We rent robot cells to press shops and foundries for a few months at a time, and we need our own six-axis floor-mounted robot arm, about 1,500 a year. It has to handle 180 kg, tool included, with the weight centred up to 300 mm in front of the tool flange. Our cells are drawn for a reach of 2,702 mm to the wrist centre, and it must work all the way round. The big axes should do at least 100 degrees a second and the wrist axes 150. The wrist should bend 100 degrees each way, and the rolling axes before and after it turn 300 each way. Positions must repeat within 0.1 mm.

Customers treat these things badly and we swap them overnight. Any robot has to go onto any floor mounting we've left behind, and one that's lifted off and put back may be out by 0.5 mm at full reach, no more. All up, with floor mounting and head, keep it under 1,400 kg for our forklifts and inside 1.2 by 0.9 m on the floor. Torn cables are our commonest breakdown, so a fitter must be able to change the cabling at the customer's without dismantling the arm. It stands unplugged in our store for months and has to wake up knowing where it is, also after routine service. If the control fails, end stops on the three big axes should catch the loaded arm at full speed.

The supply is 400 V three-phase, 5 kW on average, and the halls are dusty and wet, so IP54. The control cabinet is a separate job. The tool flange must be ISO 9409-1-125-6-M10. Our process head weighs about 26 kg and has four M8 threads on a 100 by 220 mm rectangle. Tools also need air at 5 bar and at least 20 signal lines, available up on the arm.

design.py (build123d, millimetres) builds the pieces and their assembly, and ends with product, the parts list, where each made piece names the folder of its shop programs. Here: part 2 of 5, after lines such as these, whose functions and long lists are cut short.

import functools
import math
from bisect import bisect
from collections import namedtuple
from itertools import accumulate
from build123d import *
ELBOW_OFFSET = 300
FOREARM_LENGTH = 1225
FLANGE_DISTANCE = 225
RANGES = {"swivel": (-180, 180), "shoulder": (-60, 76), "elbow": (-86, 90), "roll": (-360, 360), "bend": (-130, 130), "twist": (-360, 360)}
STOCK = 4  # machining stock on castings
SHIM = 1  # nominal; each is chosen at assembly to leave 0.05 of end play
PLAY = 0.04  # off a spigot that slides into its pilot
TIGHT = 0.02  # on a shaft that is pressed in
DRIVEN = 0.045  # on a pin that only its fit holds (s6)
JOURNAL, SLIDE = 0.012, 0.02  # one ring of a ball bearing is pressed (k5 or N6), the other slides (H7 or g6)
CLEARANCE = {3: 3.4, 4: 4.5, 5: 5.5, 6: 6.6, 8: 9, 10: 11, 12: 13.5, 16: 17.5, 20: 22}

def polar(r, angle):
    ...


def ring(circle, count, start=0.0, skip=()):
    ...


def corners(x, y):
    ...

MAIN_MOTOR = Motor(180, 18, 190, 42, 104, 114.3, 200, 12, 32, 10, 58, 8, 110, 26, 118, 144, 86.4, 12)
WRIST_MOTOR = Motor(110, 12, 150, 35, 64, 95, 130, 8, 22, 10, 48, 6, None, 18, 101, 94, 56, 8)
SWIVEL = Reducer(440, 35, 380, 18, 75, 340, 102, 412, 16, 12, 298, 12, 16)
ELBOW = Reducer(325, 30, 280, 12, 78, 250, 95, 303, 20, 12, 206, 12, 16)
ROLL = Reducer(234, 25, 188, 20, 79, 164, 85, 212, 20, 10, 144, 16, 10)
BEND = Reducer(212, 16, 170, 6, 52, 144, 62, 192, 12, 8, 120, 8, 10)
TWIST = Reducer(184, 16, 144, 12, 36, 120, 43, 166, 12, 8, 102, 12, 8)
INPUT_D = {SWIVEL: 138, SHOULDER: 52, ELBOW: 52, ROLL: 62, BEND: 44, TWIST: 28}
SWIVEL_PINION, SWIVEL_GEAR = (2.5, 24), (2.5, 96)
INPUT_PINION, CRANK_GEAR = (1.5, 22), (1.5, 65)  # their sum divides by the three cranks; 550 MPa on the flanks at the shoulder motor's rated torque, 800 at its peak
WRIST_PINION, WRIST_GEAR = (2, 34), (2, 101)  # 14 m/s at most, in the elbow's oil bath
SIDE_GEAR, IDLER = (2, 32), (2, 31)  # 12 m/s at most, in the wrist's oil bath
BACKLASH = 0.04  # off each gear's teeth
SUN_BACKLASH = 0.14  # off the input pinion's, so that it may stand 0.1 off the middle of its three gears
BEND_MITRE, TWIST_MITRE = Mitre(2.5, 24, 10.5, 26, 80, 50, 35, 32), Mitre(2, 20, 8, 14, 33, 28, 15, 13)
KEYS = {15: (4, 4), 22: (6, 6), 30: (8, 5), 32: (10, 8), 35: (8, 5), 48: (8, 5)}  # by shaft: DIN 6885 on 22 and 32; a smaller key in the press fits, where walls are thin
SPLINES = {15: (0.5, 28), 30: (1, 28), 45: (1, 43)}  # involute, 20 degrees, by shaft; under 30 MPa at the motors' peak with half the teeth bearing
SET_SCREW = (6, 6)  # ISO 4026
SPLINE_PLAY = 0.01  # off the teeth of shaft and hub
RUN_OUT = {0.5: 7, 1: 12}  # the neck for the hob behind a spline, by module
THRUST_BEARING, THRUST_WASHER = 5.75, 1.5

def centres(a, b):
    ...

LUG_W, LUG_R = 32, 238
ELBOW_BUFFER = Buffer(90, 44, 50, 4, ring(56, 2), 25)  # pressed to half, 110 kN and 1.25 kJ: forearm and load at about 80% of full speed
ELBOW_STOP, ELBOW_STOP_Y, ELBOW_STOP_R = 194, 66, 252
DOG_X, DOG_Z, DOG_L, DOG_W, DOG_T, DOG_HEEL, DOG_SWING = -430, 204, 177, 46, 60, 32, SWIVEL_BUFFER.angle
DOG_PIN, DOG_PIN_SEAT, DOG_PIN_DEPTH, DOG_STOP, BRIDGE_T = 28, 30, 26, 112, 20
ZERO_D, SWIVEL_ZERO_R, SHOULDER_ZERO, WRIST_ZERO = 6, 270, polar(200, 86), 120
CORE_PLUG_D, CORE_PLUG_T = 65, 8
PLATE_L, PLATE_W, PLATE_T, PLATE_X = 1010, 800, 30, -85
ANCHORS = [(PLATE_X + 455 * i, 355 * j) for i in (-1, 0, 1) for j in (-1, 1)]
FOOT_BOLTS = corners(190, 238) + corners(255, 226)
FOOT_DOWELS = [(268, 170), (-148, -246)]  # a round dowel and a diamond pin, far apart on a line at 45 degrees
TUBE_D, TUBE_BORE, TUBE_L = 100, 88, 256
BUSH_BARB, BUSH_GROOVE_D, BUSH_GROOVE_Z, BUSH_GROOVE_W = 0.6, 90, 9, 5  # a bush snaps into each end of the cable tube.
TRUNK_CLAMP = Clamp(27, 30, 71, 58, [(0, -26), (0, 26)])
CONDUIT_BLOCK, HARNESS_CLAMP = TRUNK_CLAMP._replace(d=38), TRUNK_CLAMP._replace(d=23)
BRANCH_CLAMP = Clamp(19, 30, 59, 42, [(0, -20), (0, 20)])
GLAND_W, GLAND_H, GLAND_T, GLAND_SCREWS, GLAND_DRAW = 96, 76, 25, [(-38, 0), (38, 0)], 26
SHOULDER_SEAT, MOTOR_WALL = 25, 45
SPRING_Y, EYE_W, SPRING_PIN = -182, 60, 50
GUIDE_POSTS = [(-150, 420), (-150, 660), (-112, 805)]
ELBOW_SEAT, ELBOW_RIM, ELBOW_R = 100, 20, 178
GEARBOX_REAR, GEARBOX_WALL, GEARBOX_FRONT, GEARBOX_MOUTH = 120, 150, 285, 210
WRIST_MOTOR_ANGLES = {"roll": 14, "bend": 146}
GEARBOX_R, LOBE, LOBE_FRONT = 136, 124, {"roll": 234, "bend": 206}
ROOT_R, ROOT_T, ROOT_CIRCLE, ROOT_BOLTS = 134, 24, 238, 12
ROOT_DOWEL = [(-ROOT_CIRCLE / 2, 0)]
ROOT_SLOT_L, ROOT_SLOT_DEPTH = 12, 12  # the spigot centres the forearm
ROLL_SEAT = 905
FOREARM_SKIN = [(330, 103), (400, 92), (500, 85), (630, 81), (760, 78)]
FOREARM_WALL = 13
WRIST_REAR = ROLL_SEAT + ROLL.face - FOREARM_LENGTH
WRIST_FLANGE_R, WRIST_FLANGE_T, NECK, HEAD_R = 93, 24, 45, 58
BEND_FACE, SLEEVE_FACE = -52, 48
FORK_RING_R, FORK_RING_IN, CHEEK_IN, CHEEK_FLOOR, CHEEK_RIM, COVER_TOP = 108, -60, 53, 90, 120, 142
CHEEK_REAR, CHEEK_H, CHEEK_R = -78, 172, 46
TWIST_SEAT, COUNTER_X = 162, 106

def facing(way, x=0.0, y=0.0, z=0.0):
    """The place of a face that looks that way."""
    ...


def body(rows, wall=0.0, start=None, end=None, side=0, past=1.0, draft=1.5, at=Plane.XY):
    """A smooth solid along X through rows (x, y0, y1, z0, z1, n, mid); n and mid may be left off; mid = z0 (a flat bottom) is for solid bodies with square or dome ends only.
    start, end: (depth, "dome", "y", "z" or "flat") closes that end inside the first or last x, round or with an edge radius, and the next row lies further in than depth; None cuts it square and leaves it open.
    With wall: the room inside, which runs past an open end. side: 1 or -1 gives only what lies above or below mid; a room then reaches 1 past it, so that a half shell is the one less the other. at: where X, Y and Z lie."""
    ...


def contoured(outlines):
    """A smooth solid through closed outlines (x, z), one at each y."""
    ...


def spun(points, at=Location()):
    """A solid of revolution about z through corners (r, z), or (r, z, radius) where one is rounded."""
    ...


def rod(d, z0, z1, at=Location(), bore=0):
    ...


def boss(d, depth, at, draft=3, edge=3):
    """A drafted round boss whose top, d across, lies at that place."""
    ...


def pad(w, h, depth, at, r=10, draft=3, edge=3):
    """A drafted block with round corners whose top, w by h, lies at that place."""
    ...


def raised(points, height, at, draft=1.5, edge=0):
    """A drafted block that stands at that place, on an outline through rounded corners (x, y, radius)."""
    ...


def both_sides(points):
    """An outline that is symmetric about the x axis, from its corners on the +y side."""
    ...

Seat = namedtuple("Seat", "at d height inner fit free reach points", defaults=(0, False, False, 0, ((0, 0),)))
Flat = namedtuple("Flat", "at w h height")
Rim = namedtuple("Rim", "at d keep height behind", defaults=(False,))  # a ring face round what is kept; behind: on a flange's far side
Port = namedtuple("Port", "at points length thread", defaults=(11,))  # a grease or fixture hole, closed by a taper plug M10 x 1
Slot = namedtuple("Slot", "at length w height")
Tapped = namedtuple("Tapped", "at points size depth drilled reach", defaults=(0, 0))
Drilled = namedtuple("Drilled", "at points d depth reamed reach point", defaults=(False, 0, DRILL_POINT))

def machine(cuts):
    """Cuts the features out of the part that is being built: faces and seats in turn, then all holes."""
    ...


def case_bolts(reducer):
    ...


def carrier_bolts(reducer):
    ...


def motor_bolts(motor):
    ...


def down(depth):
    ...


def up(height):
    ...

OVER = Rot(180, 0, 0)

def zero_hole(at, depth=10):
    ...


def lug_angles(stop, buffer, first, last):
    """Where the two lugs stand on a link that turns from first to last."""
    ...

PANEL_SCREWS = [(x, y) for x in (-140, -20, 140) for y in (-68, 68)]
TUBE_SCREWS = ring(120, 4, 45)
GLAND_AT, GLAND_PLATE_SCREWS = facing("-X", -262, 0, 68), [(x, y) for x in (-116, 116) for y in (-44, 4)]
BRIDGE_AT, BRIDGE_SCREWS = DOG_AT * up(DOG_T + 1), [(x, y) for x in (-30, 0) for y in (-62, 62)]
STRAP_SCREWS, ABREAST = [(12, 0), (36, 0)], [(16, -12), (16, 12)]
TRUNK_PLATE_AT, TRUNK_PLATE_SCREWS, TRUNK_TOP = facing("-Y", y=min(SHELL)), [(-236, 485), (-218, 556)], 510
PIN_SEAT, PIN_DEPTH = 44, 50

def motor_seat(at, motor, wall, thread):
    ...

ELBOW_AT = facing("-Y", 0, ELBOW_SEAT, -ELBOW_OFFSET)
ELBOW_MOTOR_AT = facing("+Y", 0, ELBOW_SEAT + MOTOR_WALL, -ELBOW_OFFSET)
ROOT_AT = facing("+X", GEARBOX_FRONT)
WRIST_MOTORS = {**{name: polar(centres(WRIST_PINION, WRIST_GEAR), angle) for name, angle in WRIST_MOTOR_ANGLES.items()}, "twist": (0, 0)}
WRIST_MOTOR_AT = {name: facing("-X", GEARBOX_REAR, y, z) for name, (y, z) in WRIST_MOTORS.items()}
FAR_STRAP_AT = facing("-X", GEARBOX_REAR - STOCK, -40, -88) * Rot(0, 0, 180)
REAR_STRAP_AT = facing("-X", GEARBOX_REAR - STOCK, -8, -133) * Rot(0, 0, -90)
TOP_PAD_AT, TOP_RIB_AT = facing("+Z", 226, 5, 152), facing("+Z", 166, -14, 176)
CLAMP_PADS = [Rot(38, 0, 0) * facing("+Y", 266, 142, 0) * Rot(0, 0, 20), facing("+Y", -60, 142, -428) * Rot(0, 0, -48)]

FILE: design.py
# The web from the drum up to the gear case, (x, z), at rising y.
ELBOW_WEB = {
    ELBOW_RIM + 6: [(-120, -260), (-70, -150), (40, -100), (130, -60), (200, -20), (262, -50), (262, -140), (215, -240), (150, -350), (0, -380)],
    90: [(-118, -260), (-68, -152), (41, -103), (131, -62), (199, -23), (258, -52), (257, -140), (211, -239), (147, -348), (0, -377)],
    120: [(-110, -260), (-62, -158), (44, -110), (132, -68), (194, -32), (240, -58), (238, -138), (196, -234), (138, -340), (0, -368)],
    134: [(-90, -260), (-48, -174), (52, -128), (136, -84), (182, -54), (212, -72), (210, -134), (172, -226), (120, -324), (0, -348)],
}
# It is a closed box, cored through one hole in its far wall.
WEB_ROOM = {
    ELBOW_RIM + 24: [(90, -220), (92, -140), (136, -90), (196, -60), (238, -80), (241, -138), (197, -232), (140, -280)],
    88: [(90, -220), (92, -140), (137, -92), (194, -62), (235, -82), (238, -138), (192, -231), (138, -278)],
    114: [(92, -220), (96, -144), (138, -98), (184, -72), (212, -88), (214, -135), (174, -226), (130, -270)],
}
WEB_PLUG_AT = facing("-Y", 183, ELBOW_RIM + 6 + CORE_PLUG_T, -183)
ELBOW_ZERO_AT = Pos(0, ELBOW_STOP_Y, -ELBOW_OFFSET) * Rot(0, ELBOW_STOP, 0) * up(ELBOW_R + 12)
CAP_AT = facing("+Y", 84, 140, -148)
# The reducer's grease holes
ELBOW_PORTS = [Port(ELBOW_MOTOR_AT * down(7), ring(212, 4), 30), *(Port(facing("+X", LOBE_FRONT[name]), [polar(166, angle)], 20) for name, angle in WRIST_MOTOR_ANGLES.items()),
               Port(Rot(-15, 0, 0) * facing("-Z", 200, 0, -GEARBOX_R - 4.5), [(0, 0)], 26)]
ELBOW_CUTS = [
    Seat(facing("-Y", 0, ELBOW_RIM, -ELBOW_OFFSET), 2 * ELBOW_R + 8, STOCK + 1, ELBOW.od),
    Seat(ELBOW_AT, ELBOW.od + 4, STOCK + 1, ELBOW.spigot - 14, reach=90),
    Seat(ELBOW_AT * down(14), 38, STOCK + 1, reach=102, points=motor_bolts(MAIN_MOTOR)),
    Seat(ELBOW_AT * down(14), ELBOW.spigot, 14, ELBOW.spigot - 14, fit=True, reach=102),
    Seat(WEB_PLUG_AT, CORE_PLUG_D, CORE_PLUG_T + 5, CORE_PLUG_D - 12, reach=120),
    Tapped(ELBOW_AT, case_bolts(ELBOW), 12, 23, reach=120),
    Flat(ELBOW_MOTOR_AT, 190, 190, STOCK + 1),
    *motor_seat(ELBOW_MOTOR_AT, MAIN_MOTOR, 27, 24.7),
    Seat(ROOT_AT, 2 * GEARBOX_R + 12, STOCK + 1, GEARBOX_MOUTH - 14, free=True),
    Seat(ROOT_AT * down(24), GEARBOX_MOUTH, 24, GEARBOX_MOUTH - 14, fit=True),
    Seat(facing("+X", GEARBOX_WALL), 104, STOCK + 1, 56),
    Seat(facing("+X", GEARBOX_WALL - 16), 80 + SLIDE, 16, 56, fit=True),
    Tapped(ROOT_AT, ring(ROOT_CIRCLE, ROOT_BOLTS, 15), 12, 27, 30),
    Drilled(ROOT_AT, ROOT_DOWEL, 10, 12, reamed=True),
    Flat(facing("-X", GEARBOX_REAR, 0, 60), 420, 236, STOCK + 1),
    *[cut for name, at in WRIST_MOTOR_AT.items() for cut in motor_seat(at, WRIST_MOTOR, 28, 16) if name != "twist"],
    Seat(WRIST_MOTOR_AT["twist"] * down(6), WRIST_MOTOR.pilot, 6, 56, fit=True),
    Seat(WRIST_MOTOR_AT["twist"] * down(16), 72, 11, 56),
    Tapped(WRIST_MOTOR_AT["twist"], motor_bolts(WRIST_MOTOR), 8, 16, 19),
]
ELBOW_HOLES = [Tapped(TOP_PAD_AT, corners(12, 50), 8, 12), Tapped(CAP_AT, [(0, 0)], 10, 13, 16), Tapped(FAR_STRAP_AT, STRAP_SCREWS, 8, 16, 19), Tapped(REAR_STRAP_AT, ABREAST, 8, 16, 19),
               *(Tapped(at, [(0, 0)], 8, 14) for at in CLAMP_PADS), zero_hole(ELBOW_ZERO_AT)]


@functools.cache
def elbow_outer():
    rear, top = GEARBOX_REAR - STOCK, ELBOW_SEAT + MOTOR_WALL
    with BuildPart() as part:
        add(spun([(0, rear), (GEARBOX_R + 6, rear), (GEARBOX_R + 4, 246, 20), (GEARBOX_R, 258), (GEARBOX_R, GEARBOX_FRONT + STOCK), (0, GEARBOX_FRONT + STOCK)], facing("+X") * Rot(0, 0, 200)))
        for name, front in (("roll", LOBE_FRONT["roll"]), ("bend", GEARBOX_WALL + 2)):
            add(pad(LOBE, LOBE, front - rear, facing("+X", front, *WRIST_MOTORS[name]), r=26, draft=2, edge=10))
        add(pad(LOBE + 20, LOBE + 20, 56, facing("+X", rear + 56, *WRIST_MOTORS["roll"]), r=22, draft=2, edge=4))  # the step behind the roll pinion's lobe
        add(boss(LOBE - 4, 66, facing("+X", LOBE_FRONT["bend"], *WRIST_MOTORS["bend"]), draft=1, edge=14))
        add(pad(56, 136, 50, TOP_PAD_AT, r=8))  # the equipment pad
        add(pad(44, 116, 70, TOP_RIB_AT, r=8, edge=6))  # the rib between the motors
        add(contoured(ELBOW_WEB))
        add(spun([(0, ELBOW_RIM - STOCK), (ELBOW_R + 1, ELBOW_RIM - STOCK), (ELBOW_R - 3, top - 7, 12), (0, top - 7)], facing("+Y", z=-ELBOW_OFFSET) * Rot(0, 0, 120)))
        add(pad(184, 184, 20, ELBOW_MOTOR_AT * up(STOCK), r=36))
        add(spun([(0, -36), (50, -36), (42, 24, 8), (30, 24, 3), (28, 0, 4), (0, 0)], CAP_AT))  # the equipment boss
        # The front stop lug lies in the web; the rear one has a buttress that runs into the web and up to the drum's end wall.
        front_lug, rear_lug = (down(ELBOW_OFFSET) * Rot(0, angle - 90, 0) * facing("+Y", y=ELBOW_RIM + 2) for angle in lug_angles(ELBOW_STOP, ELBOW_BUFFER, *(-end for end in RANGES["elbow"][::-1])))
        lug = [(LUG_R + 4, -LUG_W / 2 - 6, 20), (LUG_R + 4, LUG_W / 2, 8), (ELBOW_R + 6, LUG_W / 2, 16), (*polar(ELBOW_R - 10, 20), 8), (100, 0, 8)]
        add(raised([*lug, (*polar(ELBOW_R, -24), 8)], ELBOW_BUFFER.length + 2, front_lug, edge=4))
        add(raised([(x, -y, r) for x, y, r in [(*polar(ELBOW_R + 4, -56), 8), *lug[::-1]]], top - ELBOW_RIM - 15, rear_lug, edge=4))
        add(boss(24, 18, ELBOW_ZERO_AT))
        add([boss(34, 26, at) for at in CLAMP_PADS])
    return part.part


@functools.cache
def elbow_rooms():
    """The gear room, the hollow of the web and the reducer's pocket."""
    floor, bore, through, mouth = GEARBOX_WALL - STOCK, WRIST_MOTOR.pilot / 2 - STOCK, GEARBOX_REAR - 14, GEARBOX_MOUTH / 2 - STOCK
    with BuildPart() as gears:
        add(spun([(0, through), (32, through), (32, GEARBOX_WALL + STOCK), (48, GEARBOX_WALL + STOCK), (49, floor), (120, floor, 8), (120, 236, 8), (mouth + STOCK + 1.5, 246), (mouth + STOCK + 1.5, 262), (mouth, 266), (mouth, 300), (0, 300)], facing("+X") * Rot(0, 0, -90)))
        for name in WRIST_MOTOR_ANGLES:
            add(spun([(0, through), (bore, through), (bore, floor), (52, floor), (50, LOBE_FRONT[name] - 14, 6), (0, LOBE_FRONT[name] - 14)], facing("+X", 0, *WRIST_MOTORS[name])))
    with BuildPart() as web:
        add(contoured(WEB_ROOM))
        add(rod(2 * ELBOW_R + 10, 0, 130, facing("+Y", z=-ELBOW_OFFSET) * Rot(0, 0, 120)), mode=Mode.SUBTRACT)
        add(rod(2 * GEARBOX_R + 16, GEARBOX_REAR - 6, 300, facing("+X") * Rot(0, 0, 200)), mode=Mode.SUBTRACT)
        add(rod(CORE_PLUG_D - 10, -30, 24, WEB_PLUG_AT))
    flange, spigot = ELBOW.od / 2 + 4, ELBOW.spigot / 2 - STOCK
    pocket = [(0, -100), (flange + 2, -100), (flange, -STOCK, 3), (spigot, -STOCK), (spigot - 1, 20, 4), (53, 20), (52, 60), (0, 60)]
    bosses = [boss(32, 14, ELBOW_AT * Pos(x, y, -10)) for x, y in motor_bolts(MAIN_MOTOR)]  # for the motor's threads
    return gears.part, web.part, spun(pocket, ELBOW_AT * OVER).cut(*bosses)


def make_elbow_housing():
    with BuildPart() as part:
        add(elbow_outer())
        for room in elbow_rooms():
            add(room, mode=Mode.SUBTRACT)
        machine(ELBOW_PORTS + ELBOW_CUTS + ELBOW_HOLES)
    return part.part


# ---------------------------------------------------------------- forearm
ROLL_AT = facing("+X", ROLL_SEAT)
ROOT_END, ROOT_BEARING = GEARBOX_FRONT - 12, 18 + SHIM
SEAL_WEB = (768, 784)  # closes the roll reducer's grease room.
ROOT_SEAL, ROOT_WEB = ROOT_END + 30, 35  # the seal's floor in the web that closes the elbow's oil bath.
GREASE_BOSSES = [facing("+Y", 800, 116, 0), facing("-Y", 800, -116, 0)]
TIE_RODS = ring(124, 4, 45)  # the fixture's rods pass through root and web; the holes are plugged afterwards
FOREARM_PORTS = [Port(facing("-X", ROOT_END), TIE_RODS, ROOT_WEB + 5), Port(facing("+X", SEAL_WEB[1]), TIE_RODS, 22), *(Port(at, [(0, 0)], 48) for at in GREASE_BOSSES)]
FOREARM_CUTS = [
    Rim(facing("-X", GEARBOX_FRONT), 2 * ROOT_R + 8, GEARBOX_MOUTH - PLAY, 13),
    Rim(facing("-X", GEARBOX_FRONT + ROOT_T + 14), 2 * ROOT_R + 8, 212, 14, behind=True),
    Seat(facing("-X", ROOT_END + ROOT_BEARING), 100 + SLIDE, ROOT_BEARING, 52, fit=True),
    Seat(facing("-X", ROOT_SEAL - 8), 88, ROOT_SEAL - 8 - ROOT_END - ROOT_BEARING, 52),
    Seat(facing("-X", ROOT_SEAL), 62, 8, 52, fit=True),
    Drilled(facing("-X", GEARBOX_FRONT), ring(ROOT_CIRCLE, ROOT_BOLTS, 15), CLEARANCE[12], ROOT_T + 2),
    Slot(facing("-X", GEARBOX_FRONT + ROOT_SLOT_DEPTH) * Pos(*ROOT_DOWEL[0]), ROOT_SLOT_L, 10, ROOT_SLOT_DEPTH),
    Seat(ROLL_AT, 250, STOCK + 1, 170, free=True),
    Seat(ROLL_AT * down(24), ROLL.spigot, 24, 170, fit=True),
    Seat(facing("+X", SEAL_WEB[1] - 8), 62, 8, 54, fit=True, reach=100),
    Tapped(ROLL_AT, case_bolts(ROLL), 10, 23),
]
EQUIPMENT_HOLES = [Rot(angle, 0, 0) * facing("+Y", 475, 86.6) for angle in (56, 80)]
FOREARM_HOLES = [zero_hole(facing("+Z", 880, 0, ROLL.od / 2 + 1)), *(Tapped(at, [(0, 0)], 6, 8, 10) for at in EQUIPMENT_HOLES)]


@functools.cache
def forearm_outer():
    collar, back = ROLL.od / 2 + 1, GEARBOX_FRONT + ROOT_T + 3
    with BuildPart() as part:
        with BuildSketch() as side:
            with BuildLine():
                Spline(FOREARM_SKIN)
                Polyline(FOREARM_SKIN[-1], (775, 78), (812, 103), (838, 106), (850, collar), (ROLL_SEAT + STOCK, collar), (ROLL_SEAT + STOCK, 0), (ROOT_END, 0), (ROOT_END, 104),
                         (GEARBOX_FRONT - STOCK, 104), (GEARBOX_FRONT - STOCK, ROOT_R), (back, ROOT_R), (back + 1, 107), FOREARM_SKIN[0])
            make_face()
            for x, r, radius in ((775, 78, 30), (812, 103, 20), (838, 106, 8), (850, collar, 8), (back + 1, 107, 3)):
                fillet(side.vertices().sort_by_distance((x, r, 0))[0], radius)
        revolve(axis=Axis.X)
        add([boss(34, 50, at, draft=6) for at in GREASE_BOSSES])
    return part.part


@functools.cache
def forearm_room():
    tube = [(r - FOREARM_WALL, x) for x, r in FOREARM_SKIN]
    return spun([(0, 250), (27, 250), (27, ROOT_END + ROOT_WEB), (90, ROOT_END + ROOT_WEB, 8), *tube, (65, SEAL_WEB[0], 4), (27, SEAL_WEB[0]), (27, SEAL_WEB[1]), (71, SEAL_WEB[1], 3), (86, 820), (90, 860), (90, 930), (0, 930)], facing("+X"))


def make_forearm():
    with BuildPart() as part:
        add(forearm_outer())
        add(forearm_room(), mode=Mode.SUBTRACT)
        machine(FOREARM_PORTS + FOREARM_CUTS + FOREARM_HOLES)
    return part.part


# ---------------------------------------------------------------- wrist body
WRIST_REAR_AT = facing("-X", WRIST_REAR)
BEND_FACE_AT = facing("-Y", y=BEND_FACE)
SLEEVE_AT = facing("+Y", y=SLEEVE_FACE)
SLEEVE_SCREWS = ring(64, 6)
SPINDLE_SHOULDER, SPINDLE_THROAT = -136, 64.4  # the bend mitre gear passes the throat, so the shafts go in as one unit
SLEEVE_PILOT = 24
WRIST_PORTS = [*(Port(facing(way, -128, y, 0), [(-36, 0), (36, 0)], 22, 18) for way, y in (("+Y", NECK), ("-Y", -NECK))), Drilled(SLEEVE_AT * up(STOCK), [(0, 0)], SLEEVE_PILOT, 16)]
WRIST_CUTS = [
    Seat(WRIST_REAR_AT * up(4), 2 * WRIST_FLANGE_R + 8, STOCK + 1, 56, free=True),
    Seat(WRIST_REAR_AT, ROLL.carrier, 4, 56, fit=True),
    Seat(facing("-X", SPINDLE_SHOULDER), 68 + SLIDE, SPINDLE_SHOULDER - WRIST_REAR, 58, fit=True, reach=112),
    Seat(facing("-X", SPINDLE_SHOULDER + 8), SPINDLE_THROAT, 8, 58, reach=118),
    Rim(WRIST_REAR_AT * down(WRIST_FLANGE_T + 12), 2 * WRIST_FLANGE_R + 8, 126, 12, behind=True),
    Drilled(WRIST_REAR_AT, carrier_bolts(ROLL), CLEARANCE[10], WRIST_FLANGE_T + 2),
    Seat(BEND_FACE_AT * up(4), 170, STOCK + 1, 80, free=True),
    Seat(BEND_FACE_AT, BEND.carrier, 4, 80, fit=True),
    Tapped(BEND_FACE_AT, carrier_bolts(BEND), 10, 15, 18),
    Seat(SLEEVE_AT, 124, STOCK + 1, SLEEVE_PILOT, free=True),
    Seat(SLEEVE_AT * down(14), 48, 14, SLEEVE_PILOT, fit=True),
    Tapped(SLEEVE_AT, SLEEVE_SCREWS, 6, 14, 16),
]
WRIST_HOLES = [zero_hole(facing("+Z", WRIST_REAR + 10, 0, WRIST_FLANGE_R)), zero_hole(Rot(0, 90 - WRIST_ZERO, 0) * facing("+Z", 0, -43, 80.5))]


@functools.cache
def wrist_outer():
    front = WRIST_REAR + WRIST_FLANGE_T
    with BuildPart() as part:
        add(spun([(0, WRIST_REAR - 8), (WRIST_FLANGE_R, WRIST_REAR - 8), (WRIST_FLANGE_R, front + 3), (0, front + 3)], facing("+X")))
        add(body([(front - 6, -NECK - 5, NECK + 5, -NECK - 7, NECK + 7, 4, 0), (front + 26, -NECK, NECK, -NECK, NECK, 5, 0), (-80, -NECK, NECK, -NECK, NECK, 5, 0), (-10, -NECK, NECK, -NECK, NECK, 5, 0)], at=Plane(facing("+Y"))))
        add([pad(48, 54, 14, facing(way, front + 15, 0, side * (NECK + 9)), r=8) for way, side in (("+Z", 1), ("-Z", -1))])
        add(spun([(0, BEND_FACE - 8), (80, BEND_FACE - 8), (80.5, -30, 3), (HEAD_R + 1, -29, 4), (HEAD_R - 1, SLEEVE_FACE + STOCK), (0, SLEEVE_FACE + STOCK)], facing("+Y")))
    return part.part


@functools.cache
def wrist_room():
    with BuildPart() as part:
        add(spun([(0, -80), (50, -80), (48.5, 37, 4), (0, 37)], facing("+Y")))
        add(spun([(0, WRIST_REAR - 20), (30, WRIST_REAR - 20), (30, SPINDLE_SHOULDER + 4), (34, SPINDLE_SHOULDER + 9), (34, 0), (0, 0)], facing("+X")))
    return part.part


def make_wrist_body():
    with BuildPart() as part:
        add(wrist_outer())
        add(wrist_room(), mode=Mode.SUBTRACT)
        machine(WRIST_PORTS + WRIST_CUTS + WRIST_HOLES)
    return part.part


# ---------------------------------------------------------------- wrist fork and its side cover
BEND_AT = facing("+Y", y=BEND_FACE - BEND.face)
RING_AT = facing("-Y", y=BEND_FACE - BEND.face + BEND.flange)
TWIST_AT = facing("+X", TWIST_SEAT)
CHEEK_L = TWIST_SEAT - 2 - CHEEK_REAR
CHEEK_X = CHEEK_REAR + CHEEK_L / 2
COVER_AT = facing("+Y", CHEEK_X, CHEEK_RIM)
COVER_T, COVER_SEAT, COVER_STOCK = COVER_TOP - CHEEK_RIM, 10, 3
COVER_SCREWS = [*corners(72, 78), (0, 78), (0, -78), (-110, 30), (-110, -30)]
IDLER_ANGLE = -math.degrees(math.acos(COUNTER_X / 2 / centres(SIDE_GEAR, IDLER)))
IDLER_AT = facing("+Y", y=CHEEK_FLOOR) * Pos(*polar(centres(SIDE_GEAR, IDLER), IDLER_ANGLE))
CARTRIDGE_AT = facing("+Y", COUNTER_X, CHEEK_FLOOR)
CARTRIDGE_SCREWS = ring(58, 4, 45)
FORK_SEAL_Y, FORK_BEARING_Y, IDLER_SOCKET = 55, 64, 12.5

FORK_GUSSET, FORK_GUSSET_W = [(74, -82, 5), (146, -82, 5), (146, -2, 5)], 118  # leads the bend torque from the bridge into the drum.
BARREL_END, BARREL_FLOOR = -27, -16  # the closed end of the counter shaft's barrel, outside and inside.
FORK_BRIDGE_Y, TWIST_DRAIN_AT = -95, Pos(124, 0, -70) * Rot(0, 60, 0) * facing("-Z")
# Two holes for the fixture, outside the seals
FORK_PORTS = [Drilled(facing("+Y", y=FORK_RING_IN), [(0, 97), (0, -97)], 6.6, 46), Port(facing("-Y", y=CHEEK_IN), [(40, -52), (-30, 55)], 45),
              Port(facing("-Y", 137, FORK_BRIDGE_Y), [(0, 0)], 72), Port(TWIST_DRAIN_AT, [(0, 0)], 34)]
FORK_CUTS = [
    Flat(COVER_AT, CHEEK_L + 20, CHEEK_H + 20, STOCK + 1),
    Seat(facing("+Y", y=FORK_BEARING_Y), 100 - JOURNAL, 30, 84, fit=True),
    Seat(facing("+Y", y=FORK_SEAL_Y), 95, FORK_BEARING_Y - FORK_SEAL_Y, 84, fit=True, reach=76),
    Seat(CARTRIDGE_AT, 76, STOCK + 1, 30),
    Seat(CARTRIDGE_AT * down(56), 44, 56, 34, fit=True, reach=92),
    Seat(IDLER_AT, 28, STOCK + 1),
    Seat(IDLER_AT * down(IDLER_SOCKET), 14, IDLER_SOCKET, fit=True),
    Tapped(IDLER_AT * down(IDLER_SOCKET), [(0, 0)], 5, 12, reach=55),
    Tapped(CARTRIDGE_AT, CARTRIDGE_SCREWS, 5, 12, reach=55),
    Tapped(COVER_AT, COVER_SCREWS, 5, 12),
    Seat(RING_AT, 2 * FORK_RING_R + 8, STOCK + 1, 156, free=True),
    Seat(RING_AT * down(40), BEND.spigot, 40, 156, fit=True),
    Tapped(RING_AT, case_bolts(BEND), 8, 19),
    Seat(TWIST_AT, TWIST.od + 10, STOCK + 1, 130, free=True),
    Seat(TWIST_AT * down(14), TWIST.spigot, 14, 46, fit=True),
    Tapped(TWIST_AT, case_bolts(TWIST), 8, 16, 18),
]
FORK_HOLES = [zero_hole(Rot(0, 90 - WRIST_ZERO, 0) * facing("+Z", 0, -74, FORK_RING_R + 1)), zero_hole(Rot(WRIST_ZERO, 0, 0) * facing("+Y", TWIST_SEAT - 9, TWIST.od / 2))]


@functools.cache
def fork_outer():
    ring_out, r = RING_AT.position.Y - STOCK, TWIST.od / 2
    with BuildPart() as part:
        add(pad(CHEEK_L - 2, CHEEK_H, CHEEK_RIM + STOCK - CHEEK_IN, COVER_AT * up(STOCK), r=CHEEK_R, draft=1.2, edge=0))
        add(spun([(0, COUNTER_X), (30, COUNTER_X), (r, 140, 6), (r, TWIST_SEAT + STOCK), (0, TWIST_SEAT + STOCK)], facing("+X")))
        add(spun([(0, BARREL_END), (32.5, BARREL_END, 10), (33, 60), (0, 60)], facing("+Y", COUNTER_X)))
        add(spun([(0, ring_out), (FORK_RING_R, ring_out), (FORK_RING_R + 1, FORK_RING_IN, 4), (0, FORK_RING_IN)], facing("+Y")))
        add(pad(94, 116, 33, facing("-Y", 110, FORK_BRIDGE_Y), r=24, edge=6))
        add(raised(FORK_GUSSET, FORK_GUSSET_W, down(FORK_GUSSET_W / 2), draft=0))
        add(boss(20, 10, TWIST_DRAIN_AT, edge=1.5))
    return part.part


@functools.cache
def fork_room():
    """The spur gears' room in the cheek, the mitre gears' room behind the flange reducer, and both bores."""
    with BuildPart() as part:
        add(pad(207, 140, 40, facing("-Y", 46.5, CHEEK_FLOOR + STOCK), r=42, draft=1.5))
        add(rod(88, CHEEK_IN - 10, 100, facing("+Y")))
        add(spun([(0, BARREL_FLOOR), (24, BARREL_FLOOR, 8), (24, 36), (19, 38), (19, 100), (0, 100)], facing("+Y", COUNTER_X)))
        add(spun([(0, 112), (26, 112, 6), (26, 152), (68, 152), (68, 180), (0, 180)], facing("+X") * Rot(0, 0, 180)))
    return part.part, rod(BEND.spigot - 2 * STOCK, -112, FORK_RING_IN + 2, facing("+Y"))


def make_fork():
    with BuildPart() as part:
        add(fork_outer())
        add(fork_room(), mode=Mode.SUBTRACT)
        machine(FORK_PORTS + FORK_CUTS + FORK_HOLES)
    return part.part


SIDE_COVER_CUTS = [Flat(facing("-Z"), CHEEK_L + 20, CHEEK_H + 20, STOCK + 1), Drilled(facing("-Z"), COVER_SCREWS, CLEARANCE[5], COVER_SEAT + 1),
                   Seat(facing("+Z", z=COVER_SEAT), 11, COVER_T - COVER_SEAT + 1, points=COVER_SCREWS)]


def cover_dome(inset):
    """The outline of the cover's raised panel, which tapers toward the flange."""
    x, y = CHEEK_L / 2 - 4 - inset, CHEEK_H / 2 - 3 - inset
    return both_sides([(x, y - 42, 30), (-12, y, 120), (-x, y, CHEEK_R - 2 - inset)])


def side_cover_outer():
    with BuildPart() as part:
        add(pad(CHEEK_L - 3, CHEEK_H - 1, COVER_SEAT + 2 + COVER_STOCK, up(COVER_SEAT + 2), r=CHEEK_R - 1, edge=2))
        add(raised(cover_dome(0), COVER_T - COVER_SEAT, up(COVER_SEAT), draft=10, edge=9))
    return part.part


def side_cover_room():
    return raised(cover_dome(13), 20, up(COVER_T - 28), draft=3, edge=6)


def make_side_cover():
    with BuildPart() as part:
        add(side_cover_outer())
        add(side_cover_room(), mode=Mode.SUBTRACT)
        machine(SIDE_COVER_CUTS)
    return part.part


# ---------------------------------------------------------------- gears, shafts and other turned pieces.
# outer, bore: (diameter, length) from z = 0 upward; teeth: (gear, from, to); keyways: (bore, from, to);
# taps: the ends, "+Z" or "-Z", that have an END_TAP; ground: the diameters that are ground last; splines, hub_splines: the shaft sizes of splined steps and bores;
# hard: (from, to) of an induction-hardened track; grooves: (diameter, from, to) in the bore.
Turned = namedtuple("Turned", "outer bore teeth keyways taps cuts ground splines hub_splines leads hard backlash grooves", defaults=((), None, (), (), (), (), (), (), (), None, BACKLASH, ()))
# A cone that starts on the face at z, drop under diameter d (over it in a bore), and reaches d after length (downward if negative).
Lead = namedtuple("Lead", "d z length drop")
EDGE, END_TAP = 0.5, (5, 11)


def tip(gear):
    return gear[0] * (gear[1] + 2)


def flank(gear, radius, backlash=BACKLASH):
    """Half the angle that an involute tooth takes up at that radius, in degrees."""
    module, teeth = gear
    involute = lambda angle: math.tan(angle) - angle
    base = module * teeth / 2 * math.cos(math.radians(20))
    return math.degrees((math.pi / 2 - backlash / module) / teeth + involute(math.radians(20)) - involute(math.acos(min(1, base / radius))))


def toothed(gear, z0, z1, bore, backlash=BACKLASH, addendum=1.0):
    """A ring of spur teeth, one of them on +x."""
    module, teeth = gear
    pitch = module * teeth / 2
    root, top = pitch - 1.25 * module, pitch + addendum * module
    low = max(root, pitch * math.cos(math.radians(20)))
    radii, edges = (low, 0.6 * low + 0.4 * top, top), []
    for k in range(teeth):
        at = lambda r, side, k=k: Vector(*polar(r, 360 * k / teeth + side * flank(gear, r, backlash)), z0)
        edges += [Edge.make_three_point_arc(*(at(r, side) for r in radii)) for side in (-1, 1)]
        edges += [Edge.make_line(at(top, -1), at(top, 1)), Edge.make_line(at(root, 1), at(root, -1, k + 1))]
        edges += [Edge.make_line(at(root, side), at(low, side)) for side in (-1, 1) if low > root]
    return Solid.extrude(Face(Wire(edges), [Wire.make_circle(bore / 2, Plane.XY.offset(z0))]), (0, 0, z1 - z0))


def spline_tip(d):
    return d - 0.2 * SPLINES[d][0]


def spline_bore(d):
    return d - 3.6 * SPLINES[d][0]


def spline_neck(d):
    return d - 4.8 * SPLINES[d][0], RUN_OUT[SPLINES[d][0]]


def splined(d, z0, z1):
    return toothed(SPLINES[d], z0, z1, spline_neck(d)[0] - 2, SPLINE_PLAY, 0.9)


def hub_outline(d):
    """The corners of a splined bore, with a gap on +x."""
    module, teeth = gear = SPLINES[d]
    radii = [d / 2 - depth * module for depth in (1.9, 1.3, 0.7, 0)]
    return [polar(r, 360 * k / teeth + side * flank(gear, r, -SPLINE_PLAY)) for k in range(teeth) for side in (-1, 1) for r in radii[::-side]]


def broached(d, z0, z1):
    return Solid.extrude(Face(Wire.make_polygon([(x, y, z0) for x, y in hub_outline(d)])), (0, 0, z1 - z0))


def lead_cone(lead):
    r = lead.d / 2
    return spun([(r - lead.drop, lead.z), (r + 0.2 * lead.drop, lead.z), (r + 0.2 * lead.drop, lead.z + 1.2 * lead.length)])


def stepped(steps, inside=False):
    """The corners (r, z) of a stepped outside or bore, with its outer edges broken."""
    points, z, way = [], 0, -1 if inside else 1
    for k, (d, length) in enumerate(steps):
        r = d / 2
        first, last = (not 0 <= j < len(steps) or way * (d - steps[j][0]) > 2 * EDGE and d > min(steps)[0] for j in (k - 1, k + 1))
        points += [(r - way * EDGE, z), (r, z + EDGE)] if first else [(r, z)]
        z += length
        points += [(r, z - EDGE), (r - way * EDGE, z)] if last else [(r, z)]
    return list(dict.fromkeys(points))


def length_of(piece):
    return sum(length for _, length in piece.outer)


def bore_of(piece):
    """The bore's corners from the bottom up; a bore that is shorter than the piece is blind."""
    top, deep = length_of(piece), sum(length for _, length in piece.bore)
    points = stepped(piece.bore, inside=True)
    if deep > top - 0.01:
        return points
    return points[:-2] + ([(piece.bore[-1][0] / 2, deep)] if deep else []) + [(0, deep), (0, top)]


def keyway_top(d):
    return d / 2 + 0.4 * KEYS[d][1] + 0.3


def key_at(d, z):
    """Where a key lies on a shaft along z: on its +x side, with its middle at z."""
    return facing("+X", d / 2 - 0.6 * KEYS[d][1], 0, z) * Rot(0, 0, 90)


def keyseat(d, z, length):
    return Slot(key_at(d, z), length, KEYS[d][0], 0.6 * KEYS[d][1] + 0.3)


def keyway(d, z0, z1):
    return Solid.make_box(keyway_top(d), KEYS[d][0], z1 - z0, Plane((0, -KEYS[d][0] / 2, z0)))


def set_screw_at(d, z):
    """Where a set screw lies that bears on a shaft along z, from -x."""
    return facing("-X", -d / 2 - SET_SCREW[1], 0, z)


def under_teeth(gear):
    return tip(gear) - 4.5 * gear[0] - 0.5


def hubs(piece):
    """The outside without its teeth."""
    cores = {spline_tip(d): spline_neck(d)[0] for d in piece.splines} | ({tip(piece.teeth[0]): under_teeth(piece.teeth[0])} if piece.teeth else {})
    return [(cores.get(d, d), length) for d, length in piece.outer]


def splines_of(piece):
    """(shaft, from, to) of each splined step."""
    ends = accumulate(length for _, length in piece.outer)
    return [(shaft, end - length, end) for (d, length), end in zip(piece.outer, ends) for shaft in piece.splines if d == spline_tip(shaft)]


def turned(piece):
    top = length_of(piece)
    with BuildPart() as part:
        add(spun(stepped(hubs(piece)) + bore_of(piece)[::-1]))
        for groove in piece.grooves:
            add(rod(*groove), mode=Mode.SUBTRACT)
        for d, z0, z1 in piece.keyways:
            add(keyway(d, z0, z1), mode=Mode.SUBTRACT)
        machine([*piece.cuts, *(Tapped(facing(end, z=top * (end == "+Z")), [(0, 0)], *END_TAP) for end in piece.taps)])
        for spline in splines_of(piece):
            add(splined(*spline), clean=False)
        for tool in (*map(lead_cone, piece.leads), *(broached(d, -1, top + 1) for d in piece.hub_splines)):
            add(tool, mode=Mode.SUBTRACT, clean=False)
        if piece.teeth:
            gear, z0, z1 = piece.teeth
            add(toothed(gear, z0, z1, under_teeth(gear) - 2, piece.backlash), clean=False)
    return part.part


def spline_end(d, length):
    """The steps of a shaft's end of that length, from its tip: spline and neck."""
    return [(spline_tip(d), length - spline_neck(d)[1]), spline_neck(d)]


GEAR_Z, TWIST_ROD_X, BEND_TUBE_X, ROLL_TUBE_X = 288, 171, 209, 251
BEND_GEAR_X, ROLL_GEAR_X, CROSS_Y = GEARBOX_WALL - 16, 184, TWIST_MITRE.back + 1
SWIVEL_GEAR_SCREWS, FLANGE_DOWEL = ring(122, 6), [(62.5, 0)]
COUPLING_SCREW, ROLL_GEAR_SCREW = set_screw_at(22, 20), set_screw_at(48, 78)
SPINDLE_TAIL = 25  # reaches into the roll reducer, where two lip seals run on it
ROLL_TUBE_L, BEND_TUBE_L, TWIST_ROD_L = ROLL_SEAT - 1 - ROLL_TUBE_X, ROLL_SEAT + ROLL.face - SPINDLE_TAIL + 40 - BEND_TUBE_X, FOREARM_LENGTH - TWIST_MITRE.front - TWIST_ROD_X
MITRE_L, CROSS_L = TWIST_MITRE.back - TWIST_MITRE.front, 116 - TWIST_MITRE.front
SPINDLE_NOSE = BEND_MITRE.back - TWIST_MITRE.back - THRUST_BEARING - 0.05
SPINDLE_L = SPINDLE_TAIL - WRIST_REAR - BEND_MITRE.back + SPINDLE_NOSE
BEND_KEY, TWIST_KEY = 22, 14
# Two sealed needle bearings steady the twist rod 750 apart, so that it whirls at about 6000 rpm; its top speed is 3600.
ROD_BEARING, ROD_BEARING_DEPTH, ROD_SEAL = 16, 90, 3
# The rod's end play is measured at its circlip and set to 0.1 with shims, 0.5 to 2.5 in all: more than rod, tube and spindle can differ.
ROD_SHIM = 1.5
CIRCLIP_X = BEND_TUBE_X - THRUST_WASHER - ROD_SHIM - 1.05
CIRCLIP_GROOVE = (14.3, CIRCLIP_X - TWIST_ROD_X, CIRCLIP_X - TWIST_ROD_X + 1.1)  # DIN 471
ISO_HOLES = ring(125, 6, 30)  # ISO 9409-1-125-6-M10
FLANGE_T = FLANGE_DISTANCE - TWIST_SEAT - TWIST.face + 4
BEND_COVER_T, BEND_COVER_H = 11, 28
FLANGE_PORT, BEND_COVER_PORT = Port(up(FLANGE_T - 8), [(0, 0)], 12), Port(up(BEND_COVER_H), [(0, 0)], 12)  # the vents of the twist and the bend reducer
TURNED = {
    "Cable tube": Turned([(140, 8), (TUBE_D - PLAY, TUBE_L - 8)], [(TUBE_BORE, TUBE_L)], cuts=[Drilled(facing("-Z"), TUBE_SCREWS, CLEARANCE[6], 9)], ground=[TUBE_D - PLAY], leads=[Lead(TUBE_D - PLAY, TUBE_L, -7, 2.5)],
                         grooves=[(BUSH_GROOVE_D, z, z + BUSH_GROOVE_W) for z in (BUSH_GROOVE_Z, TUBE_L - BUSH_GROOVE_Z - BUSH_GROOVE_W)]),
    "Swivel gear": Turned([(tip(SWIVEL_GEAR), 22)], [(INPUT_D[SWIVEL], 3), (106, 19)], (SWIVEL_GEAR, 0, 22), cuts=[Drilled(facing("+Z", z=22), SWIVEL_GEAR_SCREWS, CLEARANCE[6], 20)], ground=[138]),
    "Swivel pinion": Turned([(50, 28), (tip(SWIVEL_PINION), 26)], [(32, 54)], (SWIVEL_PINION, 28, 54), [(32, 0, 54)], ground=[32]),
    "Input pinion": Turned([(48, 60), (20, 46), (tip(INPUT_PINION), 22)], [(32, 52), (9, 76)], (INPUT_PINION, 106, 128), [(32, 0, 47)], ground=[32], backlash=SUN_BACKLASH),  # its slim neck lets it centre itself
    "Roll pinion": Turned([(40, 53), (tip(WRIST_PINION), 20)], [(22, 73)], (WRIST_PINION, 53, 73), [(22, 0, 73)], ground=[22]),
    "Bend pinion": Turned([(40, 29), (tip(WRIST_PINION), 20)], [(22, 49)], (WRIST_PINION, 29, 49), [(22, 0, 49)], ground=[22]),
    "Roll gear": Turned([(tip(WRIST_GEAR), 18), (96, 10), (74, 61), (65 + JOURNAL, 18)], [(80 + SLIDE, 16), (70, 4), (52, 45), (48 - TIGHT, 42)], (WRIST_GEAR, 0, 18), [(48, 20, 107)],
                        cuts=[Tapped(ROLL_GEAR_SCREW * up(7), [(0, 0)], 6, 16, 18)], ground=[65 + JOURNAL, 80 + SLIDE, 48 - TIGHT]),
    "Bend gear": Turned([(50 + JOURNAL, 16), (57, 10), (tip(WRIST_GEAR), 18), (57, 6), (50 + JOURNAL, 16), (46, 44)], [(39, 70), (spline_bore(30), 40)], (WRIST_GEAR, 26, 44), ground=[50 + JOURNAL],
                        hub_splines=[30], leads=[Lead(spline_bore(30), 110, -6, -5)]),
    "Twist coupling": Turned([(36, 70)], [(22 + PLAY / 2, 39), (spline_bore(15), 31)], keyways=[(22, 0, 36)], cuts=[Tapped(COUPLING_SCREW * up(1), [(0, 0)], 6, 10, 12)],
                             hub_splines=[15], leads=[Lead(spline_bore(15), 70, -5, -4)]),
    "Roll tube": Turned([(48, ROLL_TUBE_L - 54), *spline_end(45, 54)[::-1]], [(36.3, ROLL_TUBE_L)], cuts=[keyseat(48, 20, 32)], ground=[48], splines=[45],
                        leads=[Lead(spline_tip(45), ROLL_TUBE_L, -3, 1.8), Lead(48, ROLL_TUBE_L - 54, -5, 1.7)], hard=(ROOT_SEAL - 12 - ROLL_TUBE_X, SEAL_WEB[1] + 8 - ROLL_TUBE_X)),
    "Bend tube": Turned([*spline_end(30, 44), (30, BEND_TUBE_L - 44)], [(21 - TIGHT, ROD_BEARING_DEPTH), (18, BEND_TUBE_L - ROD_BEARING_DEPTH)], cuts=[keyseat(30, BEND_TUBE_L - 21, 32)], ground=[21 - TIGHT], splines=[30],
                        leads=[Lead(spline_tip(30), 0, 3, 1.8)]),
    "Twist rod": Turned([*spline_end(15, 30), (15, TWIST_ROD_L - 30)], taps=["+Z"], cuts=[keyseat(15, TWIST_ROD_L - MITRE_L / 2, TWIST_KEY)], ground=[15], splines=[15],
                        leads=[Lead(spline_tip(15), 0, 2, 0.9)], hard=(60, TWIST_ROD_L - MITRE_L - 2)),
    "Bend spindle": Turned([(42, SPINDLE_TAIL), (45 + JOURNAL, 12 + SHIM), (51, SPINDLE_SHOULDER - WRIST_REAR - 24 - SHIM), (45 + JOURNAL, 12), (44, -SPINDLE_SHOULDER - BEND_MITRE.back), (35 + JOURNAL, SPINDLE_NOSE)],
                           [(30 - TIGHT, 40), (21 - TIGHT, ROD_BEARING + 1), (18, SPINDLE_L - ROD_BEARING - ROD_SEAL - 53), (21 - JOURNAL, 12 + ROD_SEAL)], keyways=[(30, 0, 38)],
                           cuts=[keyseat(35, SPINDLE_L - SPINDLE_NOSE + 15, BEND_KEY)], ground=[42, 45 + JOURNAL, 35 + JOURNAL, 30 - TIGHT, 21 - TIGHT, 21 - JOURNAL],
                           leads=[Lead(42, 0, 3, 1.4)], hard=(0, SPINDLE_TAIL)),
    "Cross shaft": Turned([(15, MITRE_L), (15 + JOURNAL, CROSS_L - MITRE_L - 21), *spline_end(15, 21)[::-1]], taps=["+Z", "-Z"], cuts=[keyseat(15, MITRE_L / 2, TWIST_KEY)], ground=[15, 15 + JOURNAL], splines=[15]),
    "Bearing spacer": Turned([(20, 36)], [(15.2, 36)]),
    "Wrist sleeve": Turned([(48 - PLAY, 14), (80 - SLIDE, 26.5), (85, 13.5)], [(32 + SLIDE, 9), (28, 36), (32 + SLIDE, 9)], cuts=[Drilled(facing("+Z", z=54), SLEEVE_SCREWS, CLEARANCE[6], 41)],
                           ground=[48 - PLAY, 80 - SLIDE, 32 + SLIDE], leads=[Lead(80 - SLIDE, 14, 6, 2.2)]),  # the fork's bearing floats on it; the bend reducer alone locates the fork
    "Bearing cartridge": Turned([(44 - PLAY, 56), (72, 6)], [(32 + SLIDE, 9), (28, 36), (32 + SLIDE, 17)], cuts=[Drilled(facing("+Z", z=62), CARTRIDGE_SCREWS, CLEARANCE[5], 7)],
                                ground=[44 - PLAY, 32 + SLIDE]),
    "Side gear": Turned([(28, 13), (tip(SIDE_GEAR), 14)], [(15 + PLAY, 12), (spline_bore(15), 15)], (SIDE_GEAR, 13, 27), hub_splines=[15]),
    "Idler gear": Turned([(tip(IDLER), 14)], [(21 - TIGHT, 14)], (IDLER, 0, 14), ground=[21 - TIGHT]),
    "Idler pin": Turned([(14 - PLAY / 2, 12), (26, 11.8), (15, 14.4)], [(6, 38.2)], ground=[14 - PLAY / 2, 15]),
    "Bend cover": Turned([(BEND.od, BEND_COVER_T), (175, BEND_COVER_H - BEND_COVER_T)], [(BEND.spigot, 7), (150, 12)],
                         cuts=[Drilled(up(BEND_COVER_T), case_bolts(BEND), CLEARANCE[8], BEND_COVER_T + 0.2, reach=40), BEND_COVER_PORT]),
    "Tool flange": Turned([(146, 8), (160, FLANGE_T - 8)], [(TWIST.carrier, 4), (9, FLANGE_T - 12), (80, 8)], cuts=[
        Seat(facing("+Z", z=FLANGE_T - 9), 14, 9, points=carrier_bolts(TWIST)), Drilled(facing("+Z", z=FLANGE_T - 9), carrier_bolts(TWIST), CLEARANCE[8], 12),
        Tapped(facing("+Z", z=FLANGE_T), ISO_HOLES, 10, 14.5, 17), Drilled(facing("+Z", z=FLANGE_T), FLANGE_DOWEL, 10, 10, reamed=True),
        FLANGE_PORT, zero_hole(Rot(0, 0, WRIST_ZERO) * facing("+X", 80, 0, 16))]),
    "Spring pin": Turned([(PIN_SEAT - PLAY, PIN_DEPTH - 1), (62, 3.8), (SPRING_PIN - PLAY, EYE_W + 0.4)], [(17.5, PIN_DEPTH + EYE_W + 3.2)], ground=[PIN_SEAT - PLAY, SPRING_PIN - PLAY]),
    "Stop pin": Turned([(DOG_PIN - PLAY, DOG_PIN_DEPTH + DOG_T + 1), (DOG_PIN_SEAT + DRIVEN, BRIDGE_T), (40, 6)], ground=[DOG_PIN - PLAY, DOG_PIN_SEAT + DRIVEN]),
    "Pin cap": Turned([(72, 6)], [(17.5, 6)]),
}


@functools.cache
def make_cable_tube():
    return turned(TURNED["Cable tube"])


@functools.cache
def make_swivel_gear():
    return turned(TURNED["Swivel gear"])


@functools.cache
def make_swivel_pinion():
    return turned(TURNED["Swivel pinion"])


@functools.cache
def make_input_pinion():
    return turned(TURNED["Input pinion"])


@functools.cache
def make_roll_pinion():
    return turned(TURNED["Roll pinion"])


@functools.cache
def make_bend_pinion():
    return turned(TURNED["Bend pinion"])


@functools.cache
def make_roll_gear():
    return turned(TURNED["Roll gear"])


@functools.cache
def make_bend_gear():
    return turned(TURNED["Bend gear"])


@functools.cache
def make_stop_pin():
    return turned(TURNED["Stop pin"])


@functools.cache
def make_twist_coupling():
    return turned(TURNED["Twist coupling"])


@functools.cache
def make_bend_spindle():
    return turned(TURNED["Bend spindle"])


@functools.cache
def make_cross_shaft():
    return turned(TURNED["Cross shaft"])


@functools.cache
def make_bearing_spacer():
    return turned(TURNED["Bearing spacer"])


@functools.cache
def make_wrist_sleeve():
    return turned(TURNED["Wrist sleeve"])


@functools.cache
def make_bearing_cartridge():
    return turned(TURNED["Bearing cartridge"])


@functools.cache
def make_side_gear():
    return turned(TURNED["Side gear"])


@functools.cache
def make_idler_gear():
    return turned(TURNED["Idler gear"])


@functools.cache
def make_idler_pin():
    return turned(TURNED["Idler pin"])


@functools.cache
def make_bend_cover():
    return turned(TURNED["Bend cover"])


@functools.cache
def make_tool_flange():
    return turned(TURNED["Tool flange"])


@functools.cache
def make_spring_pin():
    return turned(TURNED["Spring pin"])


@functools.cache
def make_pin_cap():
    return turned(TURNED["Pin cap"])


def make_roll_tube():
    return turned(TURNED["Roll tube"])


def make_bend_tube():
    return turned(TURNED["Bend tube"])


def make_twist_rod():
    root, start, end = CIRCLIP_GROOVE
    with BuildPart() as part:
        add(turned(TURNED["Twist rod"]))
        add(rod(20, start, end, bore=root), mode=Mode.SUBTRACT)
    return part.part


# ---------------------------------------------------------------- plates and harness brackets
# A plate: its outline with a corner radius, round holes (x, y, d) and windows (x, y, w, h).
Plate = namedtuple("Plate", "t outline r holes windows cuts", defaults=((), (), ()))
# A strap lies on z = 0 along +x, screwed by its first leg; legs are its straight lengths, turns its bends of inner radius r,
# clamp the clamp on its last leg and that clamp's place there, bulkheads the places of large holes in its first leg.
Strap = namedtuple("Strap", "t r width legs turns screws clamp bulkheads", defaults=(None, ()))
WINDOW_R = 2
# The power inlet is of size 24B and the encoder inlet of size 6B (EN 175301-801), so neither takes the other's hood.
Inlet = namedtuple("Inlet", "at length screws window")
POWER_INLET, ENCODER_INLET = INLETS = Inlet((62, 33), 140, corners(65, 16), (112, 35)), Inlet((32, -33), 80, corners(35, 16), (52, 35))
PANEL_T, SOCKET_BACK, GLAND_PLATE_T = 4, 12, 5
BOARD_Y, PANEL_BULKHEADS, BULKHEAD_HOLE = -70, [(90, -38), (119, -16)], 20.5
BOARD_W, BOARD_H, BOARD_T, BOARD_GAP, BOARD_SCREWS = 120, 96, 1.6, 16, corners(55, 43)
CELLS, CELL_PEGS, CELL_PEG_D = [(-26, 15), (-26, -15)], [(2.75, -6), (49.23, 6)], 2.64  # Keystone 2460 holders for AA cells, on the side toward the hatch
HATCH, HATCH_SCREWS = (72, 58), corners(43, 30)
GUIDE_Y, GUIDE_T = -265, 5
GUIDE_CLAMPS = [Pos(x, z, GUIDE_T) * Rot(0, 0, 95) for x, z in ((6, 310), (-8, 570), (-42, 850))]
ADAPTER_T, HEAD_SCREWS = 20, corners(50, 110)
TRUNK_PLATE_T = 8
PLATES = {
    "Floor plate": Plate(PLATE_T, [(PLATE_X + x, y) for x, y in corners(PLATE_L / 2, PLATE_W / 2)], 12, cuts=[
        Drilled(up(PLATE_T), ANCHORS, 22, PLATE_T + 2), Tapped(up(PLATE_T), FOOT_BOLTS, 20, PLATE_T + 6), Drilled(up(PLATE_T), FOOT_DOWELS, 12, PLATE_T + 2, reamed=True)]),
    "Connector plate": Plate(PANEL_T, corners(152, 79), 10, [*((x, y, CLEARANCE[5]) for x, y in PANEL_SCREWS), *((BOARD_Y + x, y, 4.2) for x, y in BOARD_SCREWS), *((x, y, BULKHEAD_HOLE) for x, y in PANEL_BULKHEADS)],
                             [*((*inlet.at, *inlet.window) for inlet in INLETS), (BOARD_Y, 0, *HATCH)],
                             [*(Tapped(Pos(*inlet.at, PANEL_T), inlet.screws, 4, 6) for inlet in INLETS), Tapped(Pos(BOARD_Y, 0, PANEL_T), HATCH_SCREWS, 4, 6)]),
    "Battery hatch": Plate(PANEL_T, corners(50, 37), 6, [(x, y, CLEARANCE[4]) for x, y in HATCH_SCREWS]),
    "Gland plate": Plate(GLAND_PLATE_T, [(x, y - 3) for x, y in corners(126, 51)], 8, [(0, 0, 56), *((x, y, CLEARANCE[6]) for x, y in GLAND_PLATE_SCREWS)],
                         cuts=[Tapped(up(GLAND_PLATE_T), GLAND_SCREWS, 5, GLAND_PLATE_T + 2)]),
    "Harness guide": Plate(GUIDE_T, [(48, 275), (30, 600), (-4, 885), (-80, 885), (-138, 806), (-70, 745), (-172, 680), (-172, 640), (-48, 600), (-42, 480), (-172, 440), (-172, 400), (-36, 345), (-32, 275)], 10,
                           [(x, z, CLEARANCE[10]) for x, z in GUIDE_POSTS], cuts=[Tapped(at, HARNESS_CLAMP.screws, 6, GUIDE_T + 2) for at in GUIDE_CLAMPS]),
    "Trunk plate": Plate(TRUNK_PLATE_T, [(42, TRUNK_TOP - 26), (42, TRUNK_TOP + 16), (-60, TRUNK_TOP + 16), (-230, 578), (-256, 468)], 10, [(x, z, CLEARANCE[8]) for x, z in TRUNK_PLATE_SCREWS],
                         cuts=[Tapped(up(TRUNK_PLATE_T), [(x, TRUNK_TOP) for _, x in TRUNK_CLAMP.screws], 6, TRUNK_PLATE_T + 2)]),
    "Swivel dog": Plate(DOG_T, both_sides([(DOG_L, DOG_W / 2), (44, DOG_W / 2), (14, DOG_HEEL), (-14, DOG_HEEL), (-DOG_HEEL, 14)]), 6, cuts=[Drilled(up(DOG_T), [(0, 0)], DOG_PIN + 0.5, DOG_T + 1)]),
    "Dog bridge": Plate(BRIDGE_T, both_sides([(34, 26), (16, 80), (-46, 80)]), 10, cuts=[Drilled(up(BRIDGE_T), BRIDGE_SCREWS, CLEARANCE[12], BRIDGE_T + 1), Drilled(up(BRIDGE_T), [(0, 0)], DOG_PIN_SEAT, BRIDGE_T + 10, reamed=True)]),
    "Head adapter": Plate(ADAPTER_T, corners(118, 124), 10, cuts=[
        Seat(facing("+Z", z=ADAPTER_T - 11), 18, 11, points=ISO_HOLES), Drilled(facing("+Z", z=ADAPTER_T), ISO_HOLES, CLEARANCE[10], ADAPTER_T + 1), Drilled(facing("+Z", z=ADAPTER_T), HEAD_SCREWS, CLEARANCE[8], ADAPTER_T + 1),
        Drilled(facing("+Z", z=ADAPTER_T), FLANGE_DOWEL, 10, ADAPTER_T + 1, reamed=True)]),
}
SADDLE = Strap(6, 10, 26, (53, 18, 33), (90, -90), STRAP_SCREWS)
SHOULDER_BRACKET = SADDLE._replace(width=72, clamp=(CONDUIT_BLOCK, Pos(17, 0, SADDLE.t)))
ELBOW_BRACKET = Strap(6, 10, 46, (200, 138), (90,), STRAP_SCREWS, (HARNESS_CLAMP, Pos(102, 0) * Rot(0, 0, 90) * OVER), (176, 132))
MOTOR_BRACKET = Strap(8, 15, 48, (39, 315), (90,), ABREAST, (BRANCH_CLAMP, Pos(285, 0) * Rot(0, 0, 90) * OVER))
STRAPS = {"Harness saddle": SADDLE, "Shoulder bracket": SHOULDER_BRACKET, "Elbow bracket": ELBOW_BRACKET, "Motor bracket": MOTOR_BRACKET}


def plate_sketch(plate):
    with BuildSketch() as sketch:
        with BuildLine():
            Polyline(plate.outline, close=True)
        make_face()
        if plate.r:
            fillet(sketch.vertices(), plate.r)
        for x, y, d in plate.holes:
            with Locations((x, y)):
                Circle(d / 2, mode=Mode.SUBTRACT)
        for x, y, w, h in plate.windows:
            with Locations((x, y)):
                RectangleRounded(w, h, WINDOW_R, mode=Mode.SUBTRACT)
    return sketch.sketch


def cut_plate(plate):
    with BuildPart() as part:
        extrude(plate_sketch(plate), amount=plate.t, dir=(0, 0, 1))
        machine(plate.cuts)
    return part.part


def bend_centre(strap, turn):
    return strap.t + strap.r if turn > 0 else -strap.r


def strap_legs(strap):
    """The place where each leg's underside starts."""
    places = [Location()]
    for leg, turn in zip(strap.legs, strap.turns):
        pivot = bend_centre(strap, turn)
        places.append(places[-1] * Pos(leg, 0, pivot) * Rot(0, -turn, 0) * down(pivot))
    return places


def clamp_seat(strap):
    return strap_legs(strap)[-1] * strap.clamp[1]


def clamp_threads(strap):
    return [Tapped(clamp_seat(strap), strap.clamp[0].screws, 6, strap.t + 2)] if strap.clamp else []


def bent_strap(strap):
    places = strap_legs(strap)
    with BuildPart() as part:
        for at, leg, turn in zip(places, strap.legs, (*strap.turns, 0)):
            add(at * Solid.make_box(leg, strap.width, strap.t, Plane((0, -strap.width / 2, 0))))
            if turn:
                end = Face.make_rect(strap.width, strap.t, Plane(facing("+X", leg, 0, strap.t / 2)))
                add(at * Solid.revolve(end, abs(turn), Axis((leg, 0, bend_centre(strap, turn)), (0, -turn, 0))))
        machine([Drilled(up(strap.t), strap.screws, CLEARANCE[8], strap.t + 1), Drilled(up(strap.t), [(x, 0) for x in strap.bulkheads], BULKHEAD_HOLE, strap.t + 1)])
        machine(clamp_threads(strap))
    return part.part


def make_floor_plate():
    return cut_plate(PLATES["Floor plate"])


def make_connector_plate():
    return cut_plate(PLATES["Connector plate"])


def make_harness_guide():
    return cut_plate(PLATES["Harness guide"])


def make_trunk_plate():
    return cut_plate(PLATES["Trunk plate"])


def make_swivel_dog():
    return cut_plate(PLATES["Swivel dog"])
